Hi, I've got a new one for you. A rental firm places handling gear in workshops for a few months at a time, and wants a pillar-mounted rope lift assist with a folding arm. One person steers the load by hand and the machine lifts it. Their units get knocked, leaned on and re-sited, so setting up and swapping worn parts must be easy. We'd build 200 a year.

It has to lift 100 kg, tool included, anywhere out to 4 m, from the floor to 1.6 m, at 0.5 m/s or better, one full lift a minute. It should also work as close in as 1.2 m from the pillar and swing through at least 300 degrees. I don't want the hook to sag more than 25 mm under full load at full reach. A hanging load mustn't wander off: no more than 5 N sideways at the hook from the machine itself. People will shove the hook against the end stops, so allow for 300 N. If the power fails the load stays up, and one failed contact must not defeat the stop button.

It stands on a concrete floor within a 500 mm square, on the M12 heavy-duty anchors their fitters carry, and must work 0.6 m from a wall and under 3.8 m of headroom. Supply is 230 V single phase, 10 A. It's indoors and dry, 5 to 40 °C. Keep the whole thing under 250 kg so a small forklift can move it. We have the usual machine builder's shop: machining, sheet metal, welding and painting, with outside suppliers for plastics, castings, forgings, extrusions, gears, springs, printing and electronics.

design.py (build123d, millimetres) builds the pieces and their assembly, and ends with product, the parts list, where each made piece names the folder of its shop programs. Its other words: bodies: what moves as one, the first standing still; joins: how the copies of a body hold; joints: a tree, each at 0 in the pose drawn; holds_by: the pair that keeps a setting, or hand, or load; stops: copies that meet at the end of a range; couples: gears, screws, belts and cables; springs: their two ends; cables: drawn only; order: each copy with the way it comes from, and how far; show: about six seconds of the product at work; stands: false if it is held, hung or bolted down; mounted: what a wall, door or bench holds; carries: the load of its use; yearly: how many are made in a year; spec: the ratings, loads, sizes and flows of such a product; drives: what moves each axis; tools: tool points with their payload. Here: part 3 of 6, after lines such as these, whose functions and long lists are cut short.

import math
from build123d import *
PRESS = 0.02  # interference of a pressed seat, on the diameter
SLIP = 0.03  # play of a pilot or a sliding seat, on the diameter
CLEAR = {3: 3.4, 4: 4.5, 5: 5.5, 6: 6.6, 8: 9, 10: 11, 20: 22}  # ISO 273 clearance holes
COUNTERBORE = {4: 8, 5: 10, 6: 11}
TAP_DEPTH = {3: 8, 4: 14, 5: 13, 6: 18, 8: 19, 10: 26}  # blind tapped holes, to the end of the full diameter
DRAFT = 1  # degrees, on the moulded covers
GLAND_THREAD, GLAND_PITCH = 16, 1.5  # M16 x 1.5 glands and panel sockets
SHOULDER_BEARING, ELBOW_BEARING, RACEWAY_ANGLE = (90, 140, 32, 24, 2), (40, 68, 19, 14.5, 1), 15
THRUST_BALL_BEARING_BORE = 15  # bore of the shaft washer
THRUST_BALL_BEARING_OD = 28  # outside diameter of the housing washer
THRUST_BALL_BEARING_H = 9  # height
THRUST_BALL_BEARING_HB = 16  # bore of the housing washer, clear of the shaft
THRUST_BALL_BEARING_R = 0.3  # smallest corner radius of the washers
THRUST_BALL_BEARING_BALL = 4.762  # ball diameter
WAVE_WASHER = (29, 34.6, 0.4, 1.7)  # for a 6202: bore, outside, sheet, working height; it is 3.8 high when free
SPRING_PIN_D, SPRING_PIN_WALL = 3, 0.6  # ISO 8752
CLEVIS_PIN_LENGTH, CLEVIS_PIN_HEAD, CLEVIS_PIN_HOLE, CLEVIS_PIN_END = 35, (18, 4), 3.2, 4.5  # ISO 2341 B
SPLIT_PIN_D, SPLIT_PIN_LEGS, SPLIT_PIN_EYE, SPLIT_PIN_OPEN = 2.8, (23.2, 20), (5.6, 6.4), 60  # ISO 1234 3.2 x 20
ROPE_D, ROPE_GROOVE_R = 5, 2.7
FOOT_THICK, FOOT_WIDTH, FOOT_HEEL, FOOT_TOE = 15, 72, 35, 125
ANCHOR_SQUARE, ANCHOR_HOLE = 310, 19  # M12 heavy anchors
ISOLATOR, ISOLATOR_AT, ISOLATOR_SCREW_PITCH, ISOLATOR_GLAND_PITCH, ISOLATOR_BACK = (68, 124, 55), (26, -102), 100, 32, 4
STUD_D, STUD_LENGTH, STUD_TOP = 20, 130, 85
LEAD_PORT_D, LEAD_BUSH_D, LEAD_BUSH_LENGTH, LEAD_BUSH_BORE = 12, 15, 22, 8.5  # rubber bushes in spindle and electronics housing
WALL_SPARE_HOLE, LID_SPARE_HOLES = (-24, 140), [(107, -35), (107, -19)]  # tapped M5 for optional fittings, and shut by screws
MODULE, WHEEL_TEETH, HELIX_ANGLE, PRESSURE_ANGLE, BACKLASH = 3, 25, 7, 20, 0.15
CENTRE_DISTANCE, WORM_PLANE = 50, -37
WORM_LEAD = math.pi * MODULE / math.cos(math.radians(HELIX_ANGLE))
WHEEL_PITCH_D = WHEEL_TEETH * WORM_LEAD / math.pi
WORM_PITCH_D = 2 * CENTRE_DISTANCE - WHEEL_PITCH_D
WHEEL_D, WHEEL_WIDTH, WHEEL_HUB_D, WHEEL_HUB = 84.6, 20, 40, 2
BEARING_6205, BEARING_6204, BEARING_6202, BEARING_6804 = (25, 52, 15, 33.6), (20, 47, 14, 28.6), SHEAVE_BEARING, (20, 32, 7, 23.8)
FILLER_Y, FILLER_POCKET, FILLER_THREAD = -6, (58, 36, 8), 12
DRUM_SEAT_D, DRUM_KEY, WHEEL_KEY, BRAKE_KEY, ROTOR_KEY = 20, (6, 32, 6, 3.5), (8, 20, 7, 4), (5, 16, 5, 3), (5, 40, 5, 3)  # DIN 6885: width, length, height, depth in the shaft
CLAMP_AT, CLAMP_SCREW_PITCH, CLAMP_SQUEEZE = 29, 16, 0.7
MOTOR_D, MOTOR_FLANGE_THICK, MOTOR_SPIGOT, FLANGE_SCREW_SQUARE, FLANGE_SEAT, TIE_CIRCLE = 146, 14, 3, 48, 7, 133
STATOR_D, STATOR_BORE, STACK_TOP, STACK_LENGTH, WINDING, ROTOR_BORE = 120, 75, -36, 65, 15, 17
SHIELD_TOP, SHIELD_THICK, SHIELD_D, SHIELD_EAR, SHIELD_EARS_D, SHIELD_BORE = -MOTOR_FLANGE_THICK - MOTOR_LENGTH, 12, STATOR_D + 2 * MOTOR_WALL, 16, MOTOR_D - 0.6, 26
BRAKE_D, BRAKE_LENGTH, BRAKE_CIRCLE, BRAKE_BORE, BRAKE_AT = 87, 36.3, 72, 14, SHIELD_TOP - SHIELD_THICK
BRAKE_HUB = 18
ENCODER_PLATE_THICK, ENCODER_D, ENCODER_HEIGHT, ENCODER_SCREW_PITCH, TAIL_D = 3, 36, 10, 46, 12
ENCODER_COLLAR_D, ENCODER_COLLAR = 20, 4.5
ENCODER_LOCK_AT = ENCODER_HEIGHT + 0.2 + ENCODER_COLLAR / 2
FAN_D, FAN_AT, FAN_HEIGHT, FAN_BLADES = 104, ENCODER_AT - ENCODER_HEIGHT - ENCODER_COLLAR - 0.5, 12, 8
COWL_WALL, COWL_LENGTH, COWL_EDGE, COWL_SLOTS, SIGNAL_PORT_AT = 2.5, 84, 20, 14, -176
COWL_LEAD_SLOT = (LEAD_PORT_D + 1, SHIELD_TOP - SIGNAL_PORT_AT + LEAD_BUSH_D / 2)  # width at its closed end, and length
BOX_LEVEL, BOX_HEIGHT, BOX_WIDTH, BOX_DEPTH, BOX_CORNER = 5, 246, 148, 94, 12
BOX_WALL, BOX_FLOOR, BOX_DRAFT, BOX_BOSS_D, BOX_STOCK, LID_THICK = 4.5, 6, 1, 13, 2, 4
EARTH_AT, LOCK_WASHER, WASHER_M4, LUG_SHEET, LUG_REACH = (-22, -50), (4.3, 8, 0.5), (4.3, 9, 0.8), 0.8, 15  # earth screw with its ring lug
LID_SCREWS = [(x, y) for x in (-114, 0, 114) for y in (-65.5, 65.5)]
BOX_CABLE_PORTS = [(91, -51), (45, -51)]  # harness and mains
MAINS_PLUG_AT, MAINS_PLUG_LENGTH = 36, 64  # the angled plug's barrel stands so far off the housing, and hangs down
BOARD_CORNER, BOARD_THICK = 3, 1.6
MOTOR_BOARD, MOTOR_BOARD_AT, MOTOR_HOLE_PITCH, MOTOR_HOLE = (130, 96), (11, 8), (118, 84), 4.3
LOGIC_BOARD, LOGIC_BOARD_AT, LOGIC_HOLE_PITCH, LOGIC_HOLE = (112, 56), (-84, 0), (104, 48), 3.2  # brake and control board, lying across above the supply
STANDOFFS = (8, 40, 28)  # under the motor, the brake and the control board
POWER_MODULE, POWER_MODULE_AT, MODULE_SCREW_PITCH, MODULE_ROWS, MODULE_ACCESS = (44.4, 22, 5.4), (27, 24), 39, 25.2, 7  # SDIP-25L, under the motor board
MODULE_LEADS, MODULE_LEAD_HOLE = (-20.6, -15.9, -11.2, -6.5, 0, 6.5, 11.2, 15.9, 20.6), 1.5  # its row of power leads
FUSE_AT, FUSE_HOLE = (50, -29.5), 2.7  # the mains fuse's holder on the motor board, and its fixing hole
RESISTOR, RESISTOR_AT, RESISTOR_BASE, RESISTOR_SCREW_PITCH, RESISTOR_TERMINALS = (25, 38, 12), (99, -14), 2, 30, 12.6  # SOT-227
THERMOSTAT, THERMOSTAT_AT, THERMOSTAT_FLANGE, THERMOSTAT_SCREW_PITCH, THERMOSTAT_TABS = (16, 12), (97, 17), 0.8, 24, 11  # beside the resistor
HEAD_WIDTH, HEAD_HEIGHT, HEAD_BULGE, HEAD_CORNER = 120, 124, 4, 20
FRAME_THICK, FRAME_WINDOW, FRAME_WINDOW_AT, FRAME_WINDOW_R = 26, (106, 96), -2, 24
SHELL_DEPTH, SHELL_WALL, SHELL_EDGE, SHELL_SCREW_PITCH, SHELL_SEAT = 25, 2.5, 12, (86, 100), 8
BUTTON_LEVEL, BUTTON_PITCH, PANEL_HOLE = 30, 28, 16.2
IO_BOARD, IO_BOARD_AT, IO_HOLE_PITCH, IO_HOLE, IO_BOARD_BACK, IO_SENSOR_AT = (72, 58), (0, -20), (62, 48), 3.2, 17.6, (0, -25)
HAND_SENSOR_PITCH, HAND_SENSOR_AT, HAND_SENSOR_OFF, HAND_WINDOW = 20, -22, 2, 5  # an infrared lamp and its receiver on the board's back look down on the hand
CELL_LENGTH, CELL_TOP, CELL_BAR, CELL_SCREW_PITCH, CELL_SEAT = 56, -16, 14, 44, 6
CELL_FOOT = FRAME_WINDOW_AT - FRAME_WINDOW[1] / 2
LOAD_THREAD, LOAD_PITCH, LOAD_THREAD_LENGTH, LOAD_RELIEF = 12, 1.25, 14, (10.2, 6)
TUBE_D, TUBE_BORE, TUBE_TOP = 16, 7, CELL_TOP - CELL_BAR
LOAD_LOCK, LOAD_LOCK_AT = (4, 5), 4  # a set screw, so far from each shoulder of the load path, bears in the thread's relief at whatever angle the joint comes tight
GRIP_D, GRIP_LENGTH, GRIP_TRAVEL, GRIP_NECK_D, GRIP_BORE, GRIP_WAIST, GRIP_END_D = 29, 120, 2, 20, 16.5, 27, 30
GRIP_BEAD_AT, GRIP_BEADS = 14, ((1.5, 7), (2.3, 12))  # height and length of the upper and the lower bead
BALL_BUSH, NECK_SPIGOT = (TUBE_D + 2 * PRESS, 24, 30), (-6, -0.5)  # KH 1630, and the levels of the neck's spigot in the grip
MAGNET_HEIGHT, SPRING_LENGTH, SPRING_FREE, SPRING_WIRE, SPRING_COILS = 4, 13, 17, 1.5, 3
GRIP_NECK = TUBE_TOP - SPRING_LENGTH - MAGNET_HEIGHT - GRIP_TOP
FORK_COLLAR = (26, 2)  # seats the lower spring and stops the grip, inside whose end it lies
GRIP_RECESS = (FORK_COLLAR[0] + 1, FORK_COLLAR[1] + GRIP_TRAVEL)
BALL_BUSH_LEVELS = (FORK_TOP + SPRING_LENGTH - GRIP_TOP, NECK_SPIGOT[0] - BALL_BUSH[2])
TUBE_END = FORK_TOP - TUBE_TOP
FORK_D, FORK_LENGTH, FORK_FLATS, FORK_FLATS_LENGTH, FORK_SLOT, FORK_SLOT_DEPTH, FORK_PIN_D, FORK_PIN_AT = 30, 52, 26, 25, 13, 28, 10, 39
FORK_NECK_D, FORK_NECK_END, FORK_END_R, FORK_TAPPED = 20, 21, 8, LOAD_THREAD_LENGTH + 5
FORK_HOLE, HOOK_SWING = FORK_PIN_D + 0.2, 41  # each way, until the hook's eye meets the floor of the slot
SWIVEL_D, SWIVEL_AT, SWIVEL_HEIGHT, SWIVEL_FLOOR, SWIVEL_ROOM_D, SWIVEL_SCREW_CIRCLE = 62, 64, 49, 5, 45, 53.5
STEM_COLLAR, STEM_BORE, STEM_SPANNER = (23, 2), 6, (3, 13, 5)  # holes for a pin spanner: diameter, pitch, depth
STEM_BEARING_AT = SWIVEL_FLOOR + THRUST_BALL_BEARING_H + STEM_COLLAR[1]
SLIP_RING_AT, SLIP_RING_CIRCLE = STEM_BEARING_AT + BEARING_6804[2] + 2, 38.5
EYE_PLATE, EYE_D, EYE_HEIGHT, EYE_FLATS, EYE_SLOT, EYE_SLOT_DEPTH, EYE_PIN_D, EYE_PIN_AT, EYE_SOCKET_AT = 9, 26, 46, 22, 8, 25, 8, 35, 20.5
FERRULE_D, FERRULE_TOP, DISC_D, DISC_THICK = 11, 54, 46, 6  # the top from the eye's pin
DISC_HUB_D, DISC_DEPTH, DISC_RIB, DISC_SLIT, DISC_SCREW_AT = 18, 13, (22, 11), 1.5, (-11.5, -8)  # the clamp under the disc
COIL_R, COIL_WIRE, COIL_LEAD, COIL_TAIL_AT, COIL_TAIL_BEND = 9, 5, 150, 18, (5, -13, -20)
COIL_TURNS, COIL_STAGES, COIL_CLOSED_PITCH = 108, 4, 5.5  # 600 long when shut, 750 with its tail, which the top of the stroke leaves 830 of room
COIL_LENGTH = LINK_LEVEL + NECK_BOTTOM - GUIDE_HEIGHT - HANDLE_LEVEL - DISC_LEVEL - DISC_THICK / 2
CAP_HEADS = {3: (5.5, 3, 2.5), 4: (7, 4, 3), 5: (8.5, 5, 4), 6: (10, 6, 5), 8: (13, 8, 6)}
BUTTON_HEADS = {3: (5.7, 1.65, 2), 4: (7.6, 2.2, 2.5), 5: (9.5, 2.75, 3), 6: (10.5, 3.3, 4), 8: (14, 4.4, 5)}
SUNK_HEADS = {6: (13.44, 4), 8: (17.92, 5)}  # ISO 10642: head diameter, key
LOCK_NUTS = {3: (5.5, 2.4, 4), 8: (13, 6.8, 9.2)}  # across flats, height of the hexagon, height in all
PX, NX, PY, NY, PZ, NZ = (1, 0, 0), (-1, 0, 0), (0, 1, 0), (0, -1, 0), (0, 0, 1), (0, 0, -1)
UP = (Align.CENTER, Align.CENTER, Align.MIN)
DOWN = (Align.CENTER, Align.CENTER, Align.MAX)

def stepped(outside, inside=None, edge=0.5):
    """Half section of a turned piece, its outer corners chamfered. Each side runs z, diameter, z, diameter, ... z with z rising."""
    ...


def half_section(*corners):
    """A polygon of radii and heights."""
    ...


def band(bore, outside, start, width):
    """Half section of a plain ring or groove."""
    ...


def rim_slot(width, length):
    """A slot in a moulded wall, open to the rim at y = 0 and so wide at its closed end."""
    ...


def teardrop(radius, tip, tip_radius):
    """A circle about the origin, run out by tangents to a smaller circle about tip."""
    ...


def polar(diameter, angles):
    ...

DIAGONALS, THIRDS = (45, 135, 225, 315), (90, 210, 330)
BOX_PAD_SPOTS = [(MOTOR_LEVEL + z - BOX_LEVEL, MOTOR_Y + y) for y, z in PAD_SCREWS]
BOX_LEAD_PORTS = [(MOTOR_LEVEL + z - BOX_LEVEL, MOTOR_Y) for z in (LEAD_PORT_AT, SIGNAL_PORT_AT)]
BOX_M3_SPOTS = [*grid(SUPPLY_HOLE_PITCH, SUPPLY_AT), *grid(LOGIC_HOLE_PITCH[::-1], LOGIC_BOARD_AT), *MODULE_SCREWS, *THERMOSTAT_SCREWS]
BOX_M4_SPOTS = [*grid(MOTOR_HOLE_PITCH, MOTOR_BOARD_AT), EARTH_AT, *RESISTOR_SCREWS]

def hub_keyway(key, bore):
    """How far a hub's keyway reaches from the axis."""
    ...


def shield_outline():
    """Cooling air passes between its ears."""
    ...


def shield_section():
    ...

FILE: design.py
def make_end_shield():
    """The tail bearing floats in it on a wave washer; the brake disc rubs on its underside."""
    with BuildPart() as shield:
        revolve(shield_section(), Axis.Z)
        extrude(shield_outline(), SHIELD_THICK, both=True, mode=Mode.INTERSECT)
        with Locations(*polar(TIE_CIRCLE, DIAGONALS)):
            Hole(CLEAR[6] / 2)
        with Locations(*polar(BRAKE_CIRCLE, THIRDS)):
            Hole(4 / 2)
        with Locations(*[Rot(0, 0, a) * Pos(SHIELD_EARS_D / 2, 0, -SHIELD_THICK / 2) * Rot(0, 90, 0) for a in (90, 270)]):
            Hole(4 / 2, TAP_DEPTH[4])
    return shield.part


def make_encoder_plate():
    with BuildPart() as plate:
        with BuildSketch():
            Circle(BRAKE_D / 2)
            Circle(TAIL_D / 2 + 3, mode=Mode.SUBTRACT)
            with Locations(*polar(BRAKE_CIRCLE, THIRDS)):
                Circle(CLEAR[4] / 2, mode=Mode.SUBTRACT)
            with GridLocations(0, ENCODER_SCREW_PITCH, 1, 2):
                Circle(3 / 2, mode=Mode.SUBTRACT)
        extrude(amount=ENCODER_PLATE_THICK)
    return plate.part


def cowl_envelope(inset):
    with BuildPart() as envelope:
        with BuildSketch():
            Circle(MOTOR_D / 2 + COWL_WALL - inset)
        extrude(amount=inset - COWL_LENGTH, taper=DRAFT)
        fillet(envelope.edges().sort_by(Axis.Z)[0], COWL_EDGE - inset)
    return envelope.part


def cowl_slot():
    """Open to the rim: the cowl comes off past the brake's and the encoder's leads."""
    with BuildPart() as slot:
        with BuildSketch(Plane.YZ.offset(3 * COWL_WALL - MOTOR_D / 2)) as outline:
            add(rim_slot(*COWL_LEAD_SLOT), rotation=180)
            fillet(outline.vertices().group_by(Axis.Y)[0], LEAD_PORT_D / 2)
        extrude(amount=-8 * COWL_WALL)
    return slot.part


def cowl_moulding():
    """Built from its rim down."""
    with BuildPart() as cowl:
        add(cowl_envelope(0))
        add(cowl_envelope(COWL_WALL), mode=Mode.SUBTRACT)
        with BuildSketch(Plane.XY.offset(-COWL_LENGTH)):
            with PolarLocations(37, COWL_SLOTS):
                SlotOverall(34, 6.5)
        extrude(amount=2 * COWL_WALL, taper=-2 * DRAFT, mode=Mode.SUBTRACT)
        add(cowl_slot(), mode=Mode.SUBTRACT)
    return cowl.part


def make_fan_cowl():
    with BuildPart() as cowl:
        add(cowl_moulding())
        with Locations(Pos(0, 0, -SHIELD_THICK / 2) * Rot(90, 0, 0)):
            Hole(CLEAR[4] / 2)
    return cowl.part


# ======== Electronics housing
def box_envelope():
    """The outside as cast, with stock on the rim and the back."""
    spread = BOX_STOCK * math.tan(math.radians(BOX_DRAFT))
    with BuildPart() as envelope:
        with BuildSketch(Plane.XY.offset(BOX_DEPTH + BOX_STOCK)):
            RectangleRounded(BOX_HEIGHT + 2 * spread, BOX_WIDTH + 2 * spread, BOX_CORNER + spread)
        extrude(amount=-BOX_DEPTH - 2 * BOX_STOCK, taper=BOX_DRAFT)
    return envelope.part


def box_room():
    """The inside as cast, round the bosses of the lid's screws."""
    with BuildPart() as room:
        with BuildSketch(Plane.XY.offset(BOX_DEPTH + BOX_STOCK)) as opening:
            Rectangle(BOX_HEIGHT - 2 * BOX_WALL, BOX_WIDTH - 2 * BOX_WALL)
            for x, y in LID_SCREWS:
                with Locations((x + math.copysign(BOX_BOSS_D / 2, x) * bool(x), y + math.copysign(BOX_BOSS_D / 2, y))):
                    RectangleRounded(BOX_BOSS_D * (2 if x else 1), 2 * BOX_BOSS_D, BOX_BOSS_D / 2 - 0.5, mode=Mode.SUBTRACT)
            fillet([v for v in opening.vertices() if abs(v.Y) > BOX_WIDTH / 2 - BOX_WALL - 0.1 or abs(v.X) > BOX_HEIGHT / 2 - BOX_WALL - 0.1], 4)
        extrude(amount=BOX_FLOOR - BOX_DEPTH - BOX_STOCK, taper=BOX_DRAFT)
        fillet(room.faces().sort_by(Axis.Z)[0].edges(), 2.2)
    return room.part


def make_electronics_housing():
    with BuildPart() as housing:
        add(box_envelope())
        add(box_room(), mode=Mode.SUBTRACT)
        Box(2 * BOX_HEIGHT, 2 * BOX_WIDTH, BOX_DEPTH, align=UP, mode=Mode.INTERSECT)
        with Locations(*[(*spot, BOX_DEPTH) for spot in LID_SCREWS]):
            Hole(4 / 2, TAP_DEPTH[4])
        for diameter, spots in ((CLEAR[5], BOX_PAD_SPOTS), (LEAD_PORT_D, BOX_LEAD_PORTS), (GLAND_THREAD, BOX_CABLE_PORTS), (4, BOX_M4_SPOTS), (3, BOX_M3_SPOTS)):
            with Locations(*spots):
                Cylinder(diameter / 2, BOX_FLOOR, align=UP, mode=Mode.SUBTRACT)
    return housing.part


def make_electronics_lid():
    with BuildPart() as lid:
        with BuildSketch():
            RectangleRounded(BOX_HEIGHT, BOX_WIDTH, BOX_CORNER)
            with Locations(*LID_SCREWS):
                Circle(CLEAR[4] / 2, mode=Mode.SUBTRACT)
            with Locations(*LID_SPARE_HOLES):
                Circle(5 / 2, mode=Mode.SUBTRACT)
        extrude(amount=LID_THICK)
    return lid.part


def bare_board(size, hole_pitch, hole):
    with BuildPart() as board:
        with BuildSketch():
            RectangleRounded(*size, BOARD_CORNER)
            with GridLocations(*hole_pitch, 2, 2):
                Circle(hole / 2, mode=Mode.SUBTRACT)
        extrude(amount=BOARD_THICK)
    return board.part


def make_motor_board():
    """Mains filter, rectifier, DC link and braking chopper. A driver reaches the power module's screws through two holes."""
    with BuildPart() as board:
        add(bare_board(MOTOR_BOARD, MOTOR_HOLE_PITCH, MOTOR_HOLE))
        with Locations(POWER_MODULE_AT), GridLocations(MODULE_SCREW_PITCH, 0, 2, 1):
            Hole(MODULE_ACCESS / 2)
        with Locations(POWER_MODULE_AT), Locations(*[(x, -MODULE_ROWS / 2) for x in MODULE_LEADS]):
            Hole(MODULE_LEAD_HOLE / 2)
        with Locations(FUSE_AT):
            Hole(FUSE_HOLE / 2)
    return board.part


def make_brake_board():
    """Two force-guided stop relays in series, which feed the brake coil and the power module's gate supply."""
    return bare_board(LOGIC_BOARD, LOGIC_HOLE_PITCH, LOGIC_HOLE)


def make_control_board():
    """Servo controller with its encoder input and CAN port."""
    return bare_board(LOGIC_BOARD, LOGIC_HOLE_PITCH, LOGIC_HOLE)


def make_handle_board():
    """Reads the grip's two Hall sensors, the hand sensor, the load cell and the buttons."""
    return bare_board(IO_BOARD, IO_HOLE_PITCH, IO_HOLE)


# ======== Handle
def head_outline(inset=0):
    """The cushion shape of the head, before it is cut flat at top and bottom."""
    x, y = HEAD_WIDTH / 2 - HEAD_BULGE, HEAD_HEIGHT / 2 - HEAD_BULGE
    with BuildSketch() as outline:
        with BuildLine():
            corners = [(x, y), (x, -y), (-x, -y), (-x, y)]
            for k, start in enumerate(corners):
                SagittaArc(start, corners[(k + 1) % 4], HEAD_BULGE + k % 2 / 2)
        make_face()
        fillet(outline.vertices(), HEAD_CORNER)
        if inset:
            offset(amount=-inset)
    return outline.sketch


def make_handle_frame():
    """The silver band of the head: it hangs on the swivel and carries the load cell. y is up."""
    top, bottom = Pos(0, HEAD_HEIGHT / 2) * Rot(-90, 0, 0), Pos(0, -HEAD_HEIGHT / 2) * Rot(90, 0, 0)
    with BuildPart() as frame:
        with BuildSketch():
            add(head_outline())
            Rectangle(2 * HEAD_WIDTH, HEAD_HEIGHT, mode=Mode.INTERSECT)
            with Locations((0, FRAME_WINDOW_AT)):
                RectangleRounded(*FRAME_WINDOW, FRAME_WINDOW_R, mode=Mode.SUBTRACT)
            with GridLocations(*SHELL_SCREW_PITCH, 2, 2):
                Circle(CLEAR[3] / 2, mode=Mode.SUBTRACT)
        extrude(amount=FRAME_THICK / 2, both=True)
        with Locations(top):
            Hole(LOAD_THREAD / 2, HEAD_HEIGHT / 4)
        with Locations((0, HEAD_HEIGHT / 2 - LOAD_LOCK_AT, FRAME_THICK / 2)):
            Hole(LOAD_LOCK[0] / 2, FRAME_THICK / 2)
        with Locations(bottom):
            Hole((GRIP_NECK_D + 1) / 2, HEAD_HEIGHT / 4)
            with GridLocations(CELL_SCREW_PITCH, 0, 2, 1):
                CounterBoreHole(CLEAR[5] / 2, COUNTERBORE[5] / 2, CELL_SEAT, HEAD_HEIGHT / 4)
    return frame.part


def cushion(inset):
    with BuildPart() as solid:
        extrude(head_outline(inset), SHELL_DEPTH - inset)
        fillet(solid.faces().sort_by(Axis.Z)[-1].edges(), SHELL_EDGE - inset)
    return solid.part


def head_shell():
    """Hollow half of the head with its four screw bosses, built from the frame outward."""
    with BuildPart() as shell:
        add(cushion(0))
        add(cushion(SHELL_WALL), mode=Mode.SUBTRACT)
        with GridLocations(*SHELL_SCREW_PITCH, 2, 2):
            Cylinder(5, SHELL_DEPTH, align=UP)
        add(cushion(0), mode=Mode.INTERSECT)
        Box(2 * HEAD_WIDTH, HEAD_HEIGHT, 2 * SHELL_DEPTH, align=UP, mode=Mode.INTERSECT)  # flush with the frame's flats, on which the grip stops
    return shell.part


def make_front_shell():
    with BuildPart() as shell:
        add(head_shell())
        with GridLocations(*SHELL_SCREW_PITCH, 2, 2):
            Cylinder(4 / 2, 10, align=UP, mode=Mode.SUBTRACT)  # heat-set inserts M3
        with Locations((0, BUTTON_LEVEL)), GridLocations(BUTTON_PITCH, 0, 3, 1):
            Hole(PANEL_HOLE / 2)
    return shell.part


def make_rear_shell():
    board_seat = IO_BOARD_BACK - FRAME_THICK / 2
    with BuildPart() as shell:
        add(head_shell())
        with GridLocations(*SHELL_SCREW_PITCH, 2, 2):
            Hole(CLEAR[3] / 2)
            with Locations((0, 0, SHELL_SEAT)):
                Cylinder(6.5 / 2, SHELL_DEPTH, align=UP, mode=Mode.SUBTRACT)
        with Locations((*IO_BOARD_AT, board_seat)), GridLocations(*IO_HOLE_PITCH, 2, 2):
            Cylinder(4, SHELL_DEPTH - board_seat - 1, align=UP)
            Cylinder(4 / 2, 8, align=UP, mode=Mode.SUBTRACT)  # heat-set inserts M3
        with Locations((0, BUTTON_LEVEL)):
            Hole(PANEL_HOLE / 2)  # USB port
        with Locations(Pos(0, -HEAD_HEIGHT / 2, board_seat + HAND_SENSOR_OFF) * Rot(90, 0, 0)), GridLocations(HAND_SENSOR_PITCH, 0, 2, 1):
            Hole(HAND_WINDOW / 2, 2 * SHELL_WALL)  # windows of the hand sensor
    return shell.part


def make_load_tube():
    """Takes the load from the tool fork through the grip to the load cell; the grip's ball bushes run on it."""
    low, high = TUBE_END, 0
    with BuildPart() as tube:
        revolve(stepped([low - LOAD_THREAD_LENGTH, LOAD_THREAD, low, TUBE_D, high, LOAD_THREAD, high + LOAD_THREAD_LENGTH],
                        [low - LOAD_THREAD_LENGTH, TUBE_BORE, high + LOAD_THREAD_LENGTH]), Axis.Z)
        for start in (low - LOAD_RELIEF[1], high):
            revolve(band(LOAD_RELIEF[0], LOAD_THREAD + 1, start, LOAD_RELIEF[1]), Axis.Z, mode=Mode.SUBTRACT)
    return tube.part


def make_grip():
    """A barrel between two beads, floating on the load tube on two ball bushes. The hand meets nothing fixed along its whole length."""
    waist, seat, (upper, lower) = GRIP_WAIST / 2, BALL_BUSH[1] - PRESS, GRIP_BEADS
    with BuildPart() as grip:
        with BuildSketch(Plane.XZ):
            with BuildLine():
                shell = Polyline((GRIP_END_D / 2, -GRIP_LENGTH), (0, -GRIP_LENGTH), (0, 0), (waist - 0.5, 0), (waist, -0.5), (waist, -GRIP_BEAD_AT))
                bead = SagittaArc(shell @ 1, shell @ 1 - Vector(0, upper[1]), upper[0])
                barrel = SagittaArc(bead @ 1, (waist, lower[1] - GRIP_LENGTH), GRIP_D / 2 - waist)
                SagittaArc(barrel @ 1, shell @ 0, lower[0])
            make_face()
        revolve(axis=Axis.Z)
        bore = [-GRIP_LENGTH, GRIP_RECESS[0], GRIP_RECESS[1] - GRIP_LENGTH, seat, BALL_BUSH_LEVELS[0] + BALL_BUSH[2], GRIP_NECK_D, BALL_BUSH_LEVELS[1], seat, 0]
        revolve(stepped([-GRIP_LENGTH, 2 * GRIP_D, 0], bore), Axis.Z, mode=Mode.INTERSECT)
    return grip.part


def make_grip_neck():
    """Pressed in above the upper bush, it carries the magnet into the head."""
    with BuildPart() as neck:
        revolve(stepped([NECK_SPIGOT[0], BALL_BUSH[1] + PRESS, NECK_SPIGOT[1], GRIP_NECK_D, GRIP_NECK], [NECK_SPIGOT[0], GRIP_BORE, GRIP_NECK], 0.3), Axis.Z)
    return neck.part

def make_grip_spring():
    with BuildPart() as spring:
        revolve(band(GRIP_NECK_D - 2 * SPRING_WIRE, GRIP_NECK_D, 0, SPRING_LENGTH), Axis.Z)
    return spring.part


def fork_section():
    body = stepped([-FORK_LENGTH, FORK_D, -FORK_NECK_END, FORK_NECK_D, -FORK_COLLAR[1], FORK_COLLAR[0], 0], [-FORK_LENGTH, 0, -FORK_TAPPED, LOAD_THREAD, 0])
    with BuildSketch(Plane.XZ) as round_end:
        RectangleRounded(FORK_D, 2 * FORK_LENGTH, FORK_END_R)
    return body & round_end.sketch


def make_tool_fork():
    """Screwed on the load tube; its slim neck leaves the hand free below the grip."""
    with BuildPart() as fork:
        revolve(fork_section(), Axis.Z)
        with Locations((0, 0, -FORK_LENGTH)):
            Box(FORK_SLOT, 2 * FORK_D, FORK_SLOT_DEPTH, align=UP, mode=Mode.SUBTRACT)
            with GridLocations(FORK_FLATS + FORK_D, 0, 2, 1):
                Box(FORK_D, 2 * FORK_D, FORK_FLATS_LENGTH, align=UP, mode=Mode.SUBTRACT)
        with Locations(Pos(0, 0, -FORK_PIN_AT) * Rot(0, 90, 0)):
            Hole(FORK_HOLE / 2)
        with Locations(Pos(0, 0, -LOAD_LOCK_AT) * Rot(-90, 0, 0)):
            Cylinder(LOAD_LOCK[0] / 2, FORK_D, align=UP, mode=Mode.SUBTRACT)
    return fork.part


def make_swivel_body():
    """Holds the thrust bearing, the radial bearing and the slip ring, one above the other."""
    with BuildPart() as body:
        revolve(stepped([0, SWIVEL_D, SWIVEL_HEIGHT], [0, THRUST_BALL_BEARING_HB, SWIVEL_FLOOR, THRUST_BALL_BEARING_OD + 1, STEM_BEARING_AT,
                                                      BEARING_6804[1] - PRESS, SLIP_RING_AT, SWIVEL_ROOM_D, SWIVEL_HEIGHT]), Axis.Z)
        with Locations(*[(*spot, SWIVEL_HEIGHT) for spot in polar(SWIVEL_SCREW_CIRCLE, DIAGONALS)]):
            Hole(4 / 2, TAP_DEPTH[4])
        with Locations(*[(*spot, SLIP_RING_AT) for spot in polar(SLIP_RING_CIRCLE, THIRDS)]):
            Hole(3 / 2, TAP_DEPTH[3])
    return body.part


def make_swivel_stem():
    """Hangs on the thrust bearing and is screwed into the handle's frame and locked there; the slip ring's leads run down its bore."""
    seat, collar = HEAD_HEIGHT / 2 - SWIVEL_AT, SWIVEL_FLOOR + THRUST_BALL_BEARING_H
    foot, top = seat - LOAD_THREAD_LENGTH - 2, SLIP_RING_AT - 1
    with BuildPart() as stem:
        revolve(stepped([foot, LOAD_THREAD, seat, THRUST_BALL_BEARING_BORE + PRESS, collar, STEM_COLLAR[0], STEM_BEARING_AT, BEARING_6804[0] + PRESS / 2, top], [foot, STEM_BORE, top]), Axis.Z)
        with Locations((0, 0, top)), GridLocations(STEM_SPANNER[1], 0, 2, 1):
            Hole(STEM_SPANNER[0] / 2, STEM_SPANNER[2])
        revolve(band(LOAD_RELIEF[0], LOAD_THREAD + 1, seat - LOAD_RELIEF[1], LOAD_RELIEF[1]), Axis.Z, mode=Mode.SUBTRACT)
    return stem.part


def eye_section():
    return stepped([0, SWIVEL_D, EYE_PLATE, EYE_D, EYE_HEIGHT], edge=1)


def make_swivel_eye():
    """Lid of the swivel, with the fork for the rope's thimble and the socket for the spiral cable."""
    with BuildPart() as eye:
        revolve(eye_section(), Axis.Z)
        with Locations((0, 0, EYE_HEIGHT)):
            Box(2 * EYE_D, EYE_SLOT, EYE_SLOT_DEPTH, align=DOWN, mode=Mode.SUBTRACT)
            with GridLocations(0, EYE_FLATS + EYE_D, 1, 2):
                Box(2 * EYE_D, EYE_D, EYE_SLOT_DEPTH, align=DOWN, mode=Mode.SUBTRACT)
        with Locations(Pos(0, 0, EYE_PIN_AT) * Rot(90, 0, 0)):
            Hole(EYE_PIN_D / 2 + 0.1)
        with Locations(*polar(SWIVEL_SCREW_CIRCLE, DIAGONALS)):
            Hole(CLEAR[4] / 2)
        with Locations((-EYE_SOCKET_AT, 0)):
            Hole(10 / 2)  # M8 panel socket, M10 x 1
    return eye.part


def make_cable_disc():
    """Stops the coils. One screw draws its slit shut on the rope's ferrule and on the spiral cable's tail, which takes the pull off the plug."""
    with BuildPart() as disc:
        Cylinder(DISC_D / 2, DISC_THICK)
        fillet(disc.edges().filter_by(GeomType.CIRCLE), 2)
        with BuildSketch():
            Circle(DISC_HUB_D / 2)
            RectangleRounded(*DISC_RIB, 2, align=(Align.MAX, Align.CENTER))
        extrude(amount=-DISC_DEPTH)
        Hole(ROPE_D / 2 + 0.5)
        Cylinder(FERRULE_D / 2, DISC_DEPTH, align=DOWN, mode=Mode.SUBTRACT)
        Box(DISC_D, DISC_SLIT, 2 * DISC_DEPTH, align=(Align.MAX, Align.CENTER, Align.CENTER), mode=Mode.SUBTRACT)
        with Locations((-COIL_TAIL_AT, 0)):
            Hole(COIL_WIRE / 2)
        with Locations(Pos(DISC_SCREW_AT[0], 0, DISC_SCREW_AT[1]) * Rot(90, 0, 0)):
            Hole(CLEAR[3] / 2)
    return disc.part


# ======== Standard parts
def socket(part_top, key, depth):
    return Plane.XY.offset(part_top - depth) * Solid.extrude(Face(Wire.make_polygon(polar(key / math.cos(math.pi / 6), range(0, 360, 60)))), (0, 0, depth))


def make_cap_screw(d, length):
    """ISO 4762."""
    head, height, key = CAP_HEADS[d]
    with BuildPart() as screw:
        revolve(stepped([-length, d, 0, head, height], edge=d / 12), Axis.Z)
        add(socket(height, key, 0.55 * height), mode=Mode.SUBTRACT)
    return screw.part


def make_button_screw(d, length):
    """ISO 7380."""
    head, height, key = BUTTON_HEADS[d]
    with BuildPart() as screw:
        with BuildSketch(Plane.XZ):
            with BuildLine():
                Polyline((0.62 * key, height), (0, height), (0, -length), (0.4 * d, -length), (d / 2, 0.1 * d - length), (d / 2, 0), (head / 2, 0), (head / 2, 0.15 * height))
                RadiusArc((head / 2, 0.15 * height), (0.62 * key, height), -0.6 * head)
            make_face()
        revolve(axis=Axis.Z)
        add(socket(height, key, 0.6 * height), mode=Mode.SUBTRACT)
    return screw.part


def make_sunk_screw(d, length):
    """ISO 10642."""
    head, key = SUNK_HEADS[d]
    with BuildPart() as screw:
        Cylinder(d / 2, length, align=DOWN)
        Cone(d / 2, head / 2, (head - d) / 2, align=DOWN)
        add(socket(0, key, 0.6 * key), mode=Mode.SUBTRACT)
    return screw.part


def make_set_screw(d, length):
    """ISO 4026."""
    with BuildPart() as screw:
        revolve(stepped([-length, d, 0], edge=d / 10), Axis.Z)
        add(socket(0, d / 2, 0.6 * d), mode=Mode.SUBTRACT)
    return screw.part


def make_hexagon(flats, height, bore=0, shank=(0, 0)):
    """A nut, or with a shank (diameter, length) a hexagon bolt."""
    with BuildPart() as part:
        with BuildSketch():
            RegularPolygon(flats / 2, 6, major_radius=False)
        extrude(amount=height)
        revolve(stepped([0, 1.17 * flats, height], [0, bore, height], 0.085 * flats if not bore else min(0.085 * flats, 0.2 * (flats - bore))), Axis.Z, mode=Mode.INTERSECT)
        if bore:
            add(Solid.revolve(band(bore, flats - 1, 0, height), 360, Axis.Z))
        if shank[0]:
            Cylinder(shank[0] / 2, shank[1], align=DOWN)
    return part.part


def make_lock_nut(d):
    """ISO 10511."""
    flats, hexagon, height = LOCK_NUTS[d]
    with BuildPart() as nut:
        add(make_hexagon(flats, hexagon, d))
        revolve(stepped([hexagon, 0.94 * flats, height], [hexagon, d, height], 0.075 * d), Axis.Z)
    return nut.part


def make_dome_nut():
    """DIN 1587 M20."""
    with BuildPart() as nut:
        add(make_hexagon(30, 16))
        Cylinder(28.5 / 2, 25.75, align=UP)
        with Locations((0, 0, 25.75)):
            Sphere(28.5 / 2)
        Cylinder(STUD_D / 2, 24, align=UP, mode=Mode.SUBTRACT)
    return nut.part


def make_spring_pin(length):
    """ISO 8752, as it sits in its hole; it runs down from z = 0."""
    with BuildPart() as pin:
        revolve(stepped([-length, SPRING_PIN_D, 0], [-length, SPRING_PIN_D - 2 * SPRING_PIN_WALL, 0], 0.2), Axis.Z)
        Box(0.6 * SPRING_PIN_WALL, SPRING_PIN_D, length, align=(Align.CENTER, Align.MAX, Align.MAX), mode=Mode.SUBTRACT)
    return pin.part


def make_clevis_pin():
    """ISO 2341 B, its cross hole along y."""
    with BuildPart() as pin:
        revolve(stepped([-CLEVIS_PIN_LENGTH, FORK_PIN_D, 0, *CLEVIS_PIN_HEAD], edge=1), Axis.Z)
        with Locations(Pos(0, 0, CLEVIS_PIN_END - CLEVIS_PIN_LENGTH) * Rot(90, 0, 0)):
            Hole(CLEVIS_PIN_HOLE / 2)
    return pin.part


def make_split_pin():
    """ISO 1234, opened behind the clevis pin; the foot of its eye lies on z = 0."""
    gap, turn = 0.01 * SPLIT_PIN_D, math.radians(SPLIT_PIN_OPEN)
    eye_r, eye_at = (SPLIT_PIN_EYE[0] - SPLIT_PIN_D) / 2 + gap, SPLIT_PIN_EYE[1] - SPLIT_PIN_EYE[0] / 2
    foot_r = (eye_at**2 + gap**2 - eye_r**2) / (2 * (eye_r - gap))
    x, z = (foot_r + gap) * eye_r / (foot_r + eye_r), foot_r * eye_at / (foot_r + eye_r)
    with BuildPart() as pin:
        for side, length in zip((1, -1), SPLIT_PIN_LEGS):
            with BuildSketch() as section:  # half-round wire, the flat inside
                Circle(SPLIT_PIN_D / 2)
                with Locations((side * (gap - SPLIT_PIN_D), 0)):
                    Rectangle(2 * SPLIT_PIN_D, 2 * SPLIT_PIN_D, mode=Mode.SUBTRACT)
            with BuildLine(Plane.XZ) as leg:
                straight = Line((side * gap, 0), (side * gap, -FORK_PIN_D))
                bent = (side * (gap + SPLIT_PIN_D * (1 - math.cos(turn))), -FORK_PIN_D - SPLIT_PIN_D * math.sin(turn))
                TangentArc((side * gap, -FORK_PIN_D), bent, tangent=(0, -1))
                PolarLine(bent, length - straight.length - SPLIT_PIN_D * turn, side * SPLIT_PIN_OPEN - 90)
            sweep(section.sketch, path=leg.line)
        with BuildLine(Plane.XZ) as eye:
            foot = TangentArc((-gap, 0), (-x, z), tangent=(0, 1))
            loop = TangentArc((-x, z), (x, z), tangent=foot % 1)
            TangentArc((x, z), (gap, 0), tangent=loop % 1)
        sweep(section.sketch, path=eye.line)
    return pin.part


def make_wave_washer():
    """Three waves, their lower crests on z = 0."""
    bore, outside, sheet, height = WAVE_WASHER
    angles = range(0, 360, 10)
    rims = [Edge.make_spline([(x, y, (height - sheet) * (1 + math.cos(math.radians(3 * a))) / 2) for a, (x, y) in zip(angles, polar(d, angles))], periodic=True) for d in (bore, outside)]
    with BuildPart() as washer:
        extrude(Face.make_surface_from_curves(*rims), amount=sheet, dir=PZ)
    return washer.part


def make_ring(bore, outside, height, start=0):
    """Washers, shims, inserts and magnets."""
    with BuildPart() as ring:
        revolve(band(bore, outside, start, height), Axis.Z)
    return ring.part


def make_rod(d, length):
    with BuildPart() as rod:
        revolve(stepped([-length, d, 0], edge=min(d / 10, 0.6)), Axis.Z)
    return rod.part


def make_ball_bearing(size):
    """Inner and outer ring, standing on z = 0."""
    bore, outside, width, inner = size
    return make_turned_unit([0, inner, width], [0, bore, width]), make_turned_unit([0, outside, width], [0, inner + 0.6, width])


def make_taper_bearing(size):
    """Cone and cup, the cup's back face on z = 0."""
    bore, outside, width, cup_width, corner = size
    inner, section, front = bore / 2, (outside - bore) / 2, width / 8
    raceway = lambda z: outside / 2 - 0.29 * section + (z - cup_width / 2) * math.tan(math.radians(RACEWAY_ANGLE))
    with BuildPart() as cone:
        revolve(half_section((inner, 0), (inner + section / 5, 0), (inner + section / 5, front), (raceway(front) - SLIP, front), (raceway(cup_width) - SLIP, cup_width),
                             (inner + 0.55 * section, cup_width), (inner + 0.55 * section, width), (inner, width)), Axis.Z)
        fillet(cone.edges().filter_by(GeomType.CIRCLE).sort_by_distance((inner, 0, width))[0], corner)
    with BuildPart() as cup:
        revolve(half_section((raceway(0), 0), (outside / 2, 0), (outside / 2, cup_width), (raceway(cup_width), cup_width)), Axis.Z)
        fillet(cup.edges().filter_by(GeomType.CIRCLE).sort_by_distance((outside / 2, 0, 0))[0], corner)
    return cone.part, cup.part


def make_lip_seal(size):
    """Rotary shaft seal, its open side toward +z."""
    bore, outside, width = size
    r, big = bore / 2, outside / 2
    with BuildPart() as seal:
        with BuildSketch(Plane.XZ):
            Polygon((r + 1, 0), (big, 0), (big, width), (big - 1.5, width), (big - 1.5, 1.6), (r + 2.4, 1.6), (r + 2.4, width - 1), (r + 0.8, width - 1), (r, 0.6 * width), align=None)
        revolve(axis=Axis.Z)
    return seal.part


def make_o_ring(groove_d, bore, cord):
    """The groove's floor and the bore squeeze its cord by a fifth."""
    with BuildPart() as ring:
        Torus((groove_d + bore) / 4, cord / 2)
    return ring.part


def make_ring_lug():
    """Crimped ring terminal for M4, its barrel toward +x."""
    with BuildPart() as lug:
        extrude(teardrop(LOCK_WASHER[1] / 2, (LUG_REACH / 2, 0), 1.8), LUG_SHEET)
        Hole(LOCK_WASHER[0] / 2)
        with Locations(Pos(LUG_REACH, 0, 2.2) * Rot(0, 90, 0)):
            Cylinder(2.2, LUG_REACH / 2, align=DOWN)
            Cylinder(1.3, LUG_REACH / 2, align=DOWN, mode=Mode.SUBTRACT)
    return lug.part


def make_key(key):
    """DIN 6885 A, lying along z with its underside on x = 0."""
    with BuildPart() as part:
        with BuildSketch(Plane((0, 0, 0), (0, 0, 1), (1, 0, 0))):
            SlotOverall(key[1], key[0])
        extrude(amount=key[2])
    return part.part


def make_circlip(size):
    groove, outside, thick = size
    with BuildPart() as clip:
        with BuildSketch():
            with Locations((-0.6, 0)):
                Circle(groove / 2 + 2.2)
            with Locations((groove / 2 + 1.8, 0)):
                RectangleRounded(4, 9, 1.5)
            Circle(groove / 2, mode=Mode.SUBTRACT)
            Rectangle(outside, 2, align=(Align.MIN, Align.CENTER), mode=Mode.SUBTRACT)
        extrude(amount=thick)
    return clip.part


def make_standoff(d, flats, height):
    """Male-female hexagon standoff, its stud toward -z."""
    with BuildPart() as standoff:
        with BuildSketch():
            RegularPolygon(flats / 2, 6, major_radius=False)
        extrude(amount=height)
        Cylinder(d / 2, BOX_FLOOR, align=DOWN)
        with Locations((0, 0, height)):
            Hole(d / 2, 6.5)
    return standoff.part


def make_gland(bore):
    """M16 x 1.5 cable gland, its thread toward -z."""
    with BuildPart() as gland:
        revolve(stepped([-6, GLAND_THREAD, 0, 15, 7, 19, 22], [-6, bore, 22], 1), Axis.Z)
        with BuildSketch():
            RegularPolygon(19 / 2, 6, major_radius=False)
            Circle(7, mode=Mode.SUBTRACT)
        extrude(amount=3.5)
        with BuildSketch(Plane.XY.offset(8)):
            RegularPolygon(19.4 / 2, 6, major_radius=False)
            Circle(8, mode=Mode.SUBTRACT)
        extrude(amount=9)
    return gland.part


def make_turned_unit(outside, inside=None):
    """Plugs, caps, bumpers and connectors that are plain bodies of revolution."""
    with BuildPart() as unit:
        revolve(stepped(outside, inside), Axis.Z)
    return unit.part


# ======== Bought units
def make_anchor():
    """M12 heavy anchor with its washer and nut."""
    with BuildPart() as anchor:
        revolve(stepped([-FOOT_THICK, ANCHOR_HOLE - 1, 0, 37, 3, 12, 22]), Axis.Z)
        add(Pos(0, 0, 3) * make_hexagon(18, 10.8))
    return anchor.part


def make_isolator_case():
    width, height, depth = ISOLATOR
    with BuildPart() as case:
        with BuildSketch():
            RectangleRounded(width, height, 6)
        extrude(amount=depth)
        fillet(case.faces().sort_by(Axis.Z)[-1].edges(), 3)
        with Locations((0, 0, depth)), GridLocations(0, ISOLATOR_SCREW_PITCH, 1, 2):
            CounterBoreHole(CLEAR[4] / 2, 4.5, depth - ISOLATOR_BACK)
        with Locations(Pos(0, -height / 2, depth / 2) * Rot(90, 0, 0)), GridLocations(ISOLATOR_GLAND_PITCH, 0, 2, 1):
            Cylinder(11, 20, align=UP)
            Cylinder(5, 20, align=UP, mode=Mode.SUBTRACT)
    return case.part


def make_isolator_plate():
    with BuildPart() as plate:
        with BuildSketch():
            RectangleRounded(48, 48, 4)
        extrude(amount=5)
    return plate.part


def make_isolator_knob():
    """Drawn switched on."""
    with BuildPart() as knob:
        Cylinder(18, 8, align=UP)
        with BuildSketch():
            SlotOverall(38, 11, rotation=90)
        extrude(amount=22)
        fillet(knob.faces().sort_by(Axis.Z)[-1].edges(), 2)
    return knob.part


def make_mains_connector():
    """Panel socket with its angled plug, whose lead leaves toward -x."""
    with BuildPart() as connector:
        revolve(stepped([-BOX_FLOOR, GLAND_THREAD, 0, 30, 16, 26, MAINS_PLUG_AT + 14]), Axis.Z)
        with Locations(Pos(0, 0, MAINS_PLUG_AT) * Rot(0, -90, 0)):
            add(make_turned_unit([0, 24, MAINS_PLUG_LENGTH - 18, 18, MAINS_PLUG_LENGTH]))
            Cylinder(10 / 2, MAINS_PLUG_LENGTH, align=UP, mode=Mode.SUBTRACT)
        with Locations((0, 0, MAINS_PLUG_AT + 6)):
            Hole(11 / 2, MAINS_PLUG_AT + 6 + BOX_FLOOR)
    return connector.part


def make_loop_tie():
    """Cable tie round the loop's sleeve where this ends on its gland, with its head and tail toward +x."""
    with BuildPart() as tie:
        with BuildSketch():
            Circle(21.4 / 2)
            Rectangle(17, 6, align=(Align.MIN, Align.CENTER))
            Rectangle(50, 1.2, align=(Align.MIN, Align.CENTER))
            Circle(19 / 2, mode=Mode.SUBTRACT)
        extrude(amount=3.6)
    return tie.part


def make_filler_cap():
    """Oval rubber blanking plug; its rib grips the pocket over the oil plug."""
    length, width, depth = FILLER_POCKET
    with BuildPart() as cap:
        with BuildSketch():
            SlotOverall(length - 0.4, width - 0.4)
        extrude(amount=depth)
        with BuildSketch(Plane.XY.offset(depth / 4)):
            SlotOverall(length + 0.8, width + 0.8)
        extrude(amount=depth / 4)
        with BuildSketch():
            SlotOverall(length - 5, width - 5)
        extrude(amount=depth - 2, mode=Mode.SUBTRACT)
    return cap.part


def wheel_gap(level):
    """Section of the tooth gap just above +x at a level of the wheel: all that the worm's thread sweeps as the two turn together."""
    pitch_r, reach, slope = WHEEL_PITCH_D / 2, WORM_PITCH_D / 2 + 1.25 * MODULE, math.tan(math.radians(PRESSURE_ANGLE))
    root = CENTRE_DISTANCE - math.sqrt(reach**2 - level**2)

    def flank(radius, side):
        span = math.sqrt(radius**2 - root**2)
        angles = []
        for y in [span * k / 60 for k in range(-60, 61)]:
            x = math.sqrt(radius**2 - y**2)
            middle = WORM_LEAD * (0.5 + math.atan2(level, CENTRE_DISTANCE - x) / (2 * math.pi))
            half = WORM_LEAD / 4 - (math.hypot(CENTRE_DISTANCE - x, level) - WORM_PITCH_D / 2) * slope
            angles.append(math.atan2(y, x) - (y - middle - side * half) / pitch_r)
        angle = max(angles) if side > 0 else min(angles)
        return Vector(radius * math.cos(angle), radius * math.sin(angle), level)

    radii = [root + (WHEEL_D / 2 + 0.3 - root) * share for share in (0, 0.04, 0.12, 0.25, 0.45, 0.7, 1)]
    rising, falling = [flank(r, -1) for r in radii], [flank(r, 1) for r in radii[::-1]]
    return Face(Wire([Edge.make_spline(rising), Edge.make_line(rising[-1], falling[0]), Edge.make_spline(falling), Edge.make_line(falling[-1], rising[0])]))


def make_worm_wheel():
    """Throated wheel: its teeth wrap the worm and touch it along lines. A tooth lies on +x."""
    with BuildPart() as gap:
        loft([wheel_gap((WHEEL_WIDTH / 2 + 0.2) * k / 3) for k in range(-3, 4)])
    with BuildPart() as wheel:
        revolve(stepped([-WHEEL_WIDTH / 2 - WHEEL_HUB, WHEEL_HUB_D, -WHEEL_WIDTH / 2, WHEEL_D, WHEEL_WIDTH / 2], [-WHEEL_WIDTH / 2 - WHEEL_HUB, BEARING_6205[0], WHEEL_WIDTH / 2]), Axis.Z)
        Torus(CENTRE_DISTANCE, WORM_PITCH_D / 2 - MODULE, mode=Mode.SUBTRACT)
        with PolarLocations(0, WHEEL_TEETH):
            add(gap.part, mode=Mode.SUBTRACT)
        Box(2 * hub_keyway(WHEEL_KEY, BEARING_6205[0]), WHEEL_KEY[0], 2 * WHEEL_WIDTH, mode=Mode.SUBTRACT)  # two keys share the torque
    return wheel.part


def make_power_module():
    """Three-phase bridge, standing on its cooling face; its two rows of leads rise into the motor board."""
    length, width, height = POWER_MODULE
    with BuildPart() as module:
        Box(length, width, height, align=UP)
        with GridLocations(MODULE_SCREW_PITCH, 0, 2, 1):
            Hole(CLEAR[3] / 2)
        for side, row, lead in ((1, [2.7 * (k - 7.5) for k in range(16)], 0.6), (-1, MODULE_LEADS, 0.8)):
            with Locations(*[(x, side * MODULE_ROWS / 2, height / 2) for x in row]):
                Box(lead, 0.5, STANDOFFS[0] - height / 2, align=UP)
                Box(lead, MODULE_ROWS - width, 0.5, align=(Align.CENTER, Align.MAX if side > 0 else Align.MIN, Align.MIN))
    return module.part


def make_thermostat():
    """Bimetal cut-out on a two-hole flange, with two tabs and its reset button."""
    diameter, height = THERMOSTAT
    with BuildPart() as thermostat:
        with BuildSketch():
            SlotOverall(THERMOSTAT_SCREW_PITCH + 7, 7)
            with GridLocations(THERMOSTAT_SCREW_PITCH, 0, 2, 1):
                Circle(CLEAR[3] / 2, mode=Mode.SUBTRACT)
        extrude(amount=THERMOSTAT_FLANGE)
        Cylinder(diameter / 2, height, align=UP)
        with Locations((0, 0, height)):
            Cylinder(2, 5, align=UP)
            with GridLocations(0, THERMOSTAT_TABS, 1, 2):
                Box(6.3, 0.8, 8, align=UP)
    return thermostat.part


def make_braking_resistor():
    """Thick-film resistor on a copper base, with two terminals on top."""
    width, length, height = RESISTOR
    with BuildPart() as resistor:
        with BuildSketch():
            RectangleRounded(width, length, 4)
            with GridLocations(0, RESISTOR_SCREW_PITCH, 1, 2):
                Circle(WASHER_M4[0] / 2, mode=Mode.SUBTRACT)
        extrude(amount=RESISTOR_BASE)
        Box(width, RESISTOR_SCREW_PITCH - 8, height - 2, align=UP)
        with GridLocations(0, RESISTOR_TERMINALS, 1, 2):
            Cylinder(3.5, height, align=UP)
    return resistor.part


def make_stator():
    """Laminated pack with its end windings, built from the top of the pack down."""
    with BuildPart() as stator:
        winding, clear = STATOR_D - 12, STATOR_BORE + 6
        revolve(stepped([-STACK_LENGTH - WINDING, winding, -STACK_LENGTH, STATOR_D, 0, winding, WINDING],
                        [-STACK_LENGTH - WINDING, clear, -STACK_LENGTH, STATOR_BORE, 0, clear, WINDING]), Axis.Z)
    return stator.part


def make_rotor():
    """Squirrel cage with its two end rings. It slides onto its key, between two circlips."""
    with BuildPart() as rotor:
        ends = (-STACK_LENGTH - 8, 8)
        revolve(stepped([ends[0], STATOR_BORE - 3, -STACK_LENGTH, STATOR_BORE - 0.6, 0, STATOR_BORE - 3, ends[1]], [ends[0], STATOR_BORE - 26, -STACK_LENGTH, ROTOR_BORE, 0, STATOR_BORE - 26, ends[1]], 0.2), Axis.Z)
        Box(hub_keyway(ROTOR_KEY, ROTOR_BORE), ROTOR_KEY[0], STACK_LENGTH, align=(Align.MIN, Align.CENTER, Align.MAX), mode=Mode.SUBTRACT)
    return rotor.part


def make_brake_body():
    """Coil body and armature plate on three spacer sleeves."""
    with BuildPart() as body:
        revolve(stepped([6, BRAKE_D, BRAKE_LENGTH], [6, 27, BRAKE_LENGTH]), Axis.Z)
        revolve(band(BRAKE_D - 8, BRAKE_D + 1, 11, 0.6), Axis.Z, mode=Mode.SUBTRACT)
        with Locations(*polar(BRAKE_CIRCLE, [-a for a in THIRDS])):
            Cylinder(4, 6, align=UP)
            Hole(4.3 / 2)
    return body.part


def make_brake_rotor():
    with BuildPart() as rotor:
        revolve(stepped([0, 62, 6, 24, BRAKE_HUB], [0, BRAKE_BORE, BRAKE_HUB]), Axis.Z)
        Box(hub_keyway(BRAKE_KEY, BRAKE_BORE), BRAKE_KEY[0], 40, align=(Align.MIN, Align.CENTER, Align.CENTER), mode=Mode.SUBTRACT)
    return rotor.part


def make_encoder_body():
    with BuildPart() as body:
        with BuildSketch():
            SlotOverall(ENCODER_SCREW_PITCH + 8, 9, rotation=90)
        extrude(amount=2)
        Cylinder(ENCODER_D / 2, ENCODER_HEIGHT, align=UP)
        Hole(TAIL_D / 2 + 2.2)
        with GridLocations(0, ENCODER_SCREW_PITCH, 1, 2):
            Hole(CLEAR[3] / 2)
    return body.part


def make_encoder_hub():
    """The hollow shaft with its collar, which a set screw holds."""
    with BuildPart() as hub:
        revolve(band(TAIL_D + SLIP, TAIL_D + 4, 0, ENCODER_LOCK_AT), Axis.Z)
        revolve(band(TAIL_D + SLIP, ENCODER_COLLAR_D, ENCODER_LOCK_AT - ENCODER_COLLAR / 2, ENCODER_COLLAR), Axis.Z)
        with Locations(Pos(0, 0, ENCODER_LOCK_AT) * Rot(0, 90, 0)):
            Cylinder(3 / 2, ENCODER_COLLAR_D, align=UP, mode=Mode.SUBTRACT)
    return hub.part


def make_fan():
    """Radial impeller, pinned to the motor shaft; built from its back plate down."""
    with BuildPart() as fan:
        Cylinder(FAN_D / 2, 2, align=DOWN)
        Cylinder(TAIL_D, FAN_HEIGHT, align=DOWN)
        with PolarLocations(FAN_D / 4 + 4, FAN_BLADES, 180 / FAN_BLADES):
            Box(FAN_D / 2 - 12, 2, FAN_HEIGHT, align=DOWN)
        Hole((TAIL_D + SLIP) / 2)
        with Locations(Pos(0, 0, -FAN_HEIGHT / 2) * Rot(0, 90, 0)):
            Hole(SPRING_PIN_D / 2)
    return fan.part


def make_rope_clamp():
    with BuildPart() as clamp:
        with BuildSketch():
            SlotOverall(CLAMP_SCREW_PITCH + 10, 14, rotation=90)
        extrude(amount=7)
        Box(20, ROPE_D + CLAMP_SQUEEZE, ROPE_D - CLAMP_SQUEEZE, align=UP, mode=Mode.SUBTRACT)
        with GridLocations(0, CLAMP_SCREW_PITCH, 1, 2):
            Hole(CLEAR[4] / 2)
    return clamp.part


def make_load_cell():
    """A gauged plate on two feet, tapped in the middle for the load tube and its set screw. y is up."""
    with BuildPart() as cell:
        with BuildSketch():
            with Locations((0, CELL_FOOT)):
                Rectangle(CELL_LENGTH, CELL_TOP - CELL_FOOT, align=(Align.CENTER, Align.MIN))
                RectangleRounded(CELL_LENGTH - 24, 2 * (TUBE_TOP - CELL_FOOT), 3, mode=Mode.SUBTRACT)
            with Locations((0, CELL_TOP - CELL_BAR / 2)), GridLocations(27, 0, 2, 1):
                Circle(4, mode=Mode.SUBTRACT)  # shear webs for the gauges
        extrude(amount=FRAME_THICK / 2 - 2, both=True)
        with Locations(Pos(0, CELL_FOOT) * Rot(90, 0, 0)):
            Hole(LOAD_THREAD / 2)
            with GridLocations(CELL_SCREW_PITCH, 0, 2, 1):
                Hole(5 / 2, 12)
        with Locations((0, TUBE_TOP + LOAD_LOCK_AT)):
            Cylinder(LOAD_LOCK[0] / 2, FRAME_THICK, align=UP, mode=Mode.SUBTRACT)
    return cell.part


def make_slip_ring_stator():
    with BuildPart() as stator:
        revolve(stepped([0, SWIVEL_ROOM_D - 0.5, 2.4, 22, 17], [0, 8.2, 12, 0, 17]), Axis.Z)
        with Locations(*polar(SLIP_RING_CIRCLE, THIRDS)):
            Hole(CLEAR[3] / 2)
    return stator.part


def make_thimble():
    """The rope's eye round its thimble, closed by a swaged ferrule. Built about the pin, which lies along z; y is up."""
    radius = EYE_PIN_D / 2 + 1.5
    with BuildPart() as thimble:
        extrude(Pos(0, 1.5) * teardrop(radius + 5, (0, 30), FERRULE_D / 2 - 1), 3.5, both=True)
        fillet(thimble.edges().filter_by(Plane.XY), 2)
        extrude(Pos(0, 1.5) * teardrop(radius, (0, 18), 1), 3.5, both=True, mode=Mode.SUBTRACT)
        with Locations(Pos(0, FERRULE_TOP) * Rot(90, 0, 0)):
            Cylinder(FERRULE_D / 2, 24, align=UP)
    return thimble.part


def make_hook():
    """Grade 80 eye hook. Built about the fork's pin, which lies along z; y is up."""
    with BuildPart() as hook:
        with BuildSketch() as body:
            with BuildLine():
                Spline((-7, -15), (-10, -30), (-27, -50), (-33, -74), (-22, -97), (2, -106), (27, -97), (38, -76), (39, -56))
                Line((39, -56), (33, -55))
                Spline((33, -55), (24, -74), (14, -84), (0, -85), (-11, -76), (-11, -61), (3, -43), (9, -29), (7, -15))
                Line((7, -15), (-7, -15))
            make_face()
        extrude(amount=8, both=True)
        with BuildSketch(Plane.YZ):
            with BuildLine():
                Spline((-10, 4), (-30, 5), (-70, 8), (-92, 7.5), (-107, 2))
                Polyline((-107, 2), (-107, 0), (-10, 0), (-10, 4))
                mirror(about=Plane.YZ.rotated((0, 90, 0)))
            make_face()
        extrude(amount=45, both=True, mode=Mode.INTERSECT)
        with Locations((0, FORK_PIN_D / 2 - 9)):
            Torus(13.5, 4.5)
    return hook.part


def make_hook_latch():
    """Drawn shut."""
    with BuildPart() as latch:
        with BuildSketch():
            Polygon((7, -28), (11, -26), (33, -53), (31, -56), align=None)
        extrude(amount=4, both=True)
        add(make_hook(), mode=Mode.SUBTRACT)
    return latch.part


def make_spiral_cable():
    """Hangs from z = 0 round the rope; its own weight opens the upper turns most and leaves the lowest closed."""
    turns, coiled = COIL_TURNS / COIL_STAGES, COIL_LENGTH - COIL_LEAD - COIL_WIRE
    step = (coiled / turns - COIL_STAGES * COIL_CLOSED_PITCH) / sum(range(COIL_STAGES))
    with BuildPart() as coil:
        with BuildLine() as path:
            stages, level = [], -COIL_WIRE
            for pitch in [COIL_CLOSED_PITCH + k * step for k in range(COIL_STAGES)][::-1]:
                stages.append(Helix(pitch, turns * pitch, COIL_R, (0, 0, level), NZ, lefthand=True))
                level -= turns * pitch
            bend = Spline(stages[-1] @ 1, stages[-1] @ 1 + Vector(COIL_TAIL_BEND), tangents=[stages[-1] % 1, NZ])
            tail = Spline(bend @ 1, (-COIL_TAIL_AT, 0, -COIL_LENGTH), tangents=[NZ, NZ])
            Line(tail @ 1, (-COIL_TAIL_AT, 0, -COIL_LENGTH - DISC_THICK / 2 - DISC_DEPTH))
        with BuildSketch(Plane(stages[0] @ 0, z_dir=stages[0] % 0)):
            Circle(COIL_WIRE / 2)
        sweep(path=path.line)
    return coil.part


# ======== Catalogue units
def thrust_ball_bearing_helper(bore, outside):
    with BuildPart() as washer:
        Cylinder(outside / 2, (THRUST_BALL_BEARING_H - 0.55 * THRUST_BALL_BEARING_BALL) / 2, align=(Align.CENTER, Align.CENTER, Align.MIN))
        Cylinder(bore / 2, THRUST_BALL_BEARING_H, mode=Mode.SUBTRACT)
        fillet(washer.edges().filter_by(GeomType.CIRCLE).group_by(Axis.Z)[0], THRUST_BALL_BEARING_R)
        with Locations((0, 0, THRUST_BALL_BEARING_H / 2 + 0.02 * THRUST_BALL_BEARING_BALL - 0.02)):
            Torus((THRUST_BALL_BEARING_BORE + THRUST_BALL_BEARING_OD) / 4, 0.52 * THRUST_BALL_BEARING_BALL, mode=Mode.SUBTRACT)  # the groove that the balls run in
    return washer.part


def make_thrust_ball_bearing_housing_washer():
    return thrust_ball_bearing_helper(THRUST_BALL_BEARING_HB, THRUST_BALL_BEARING_OD)
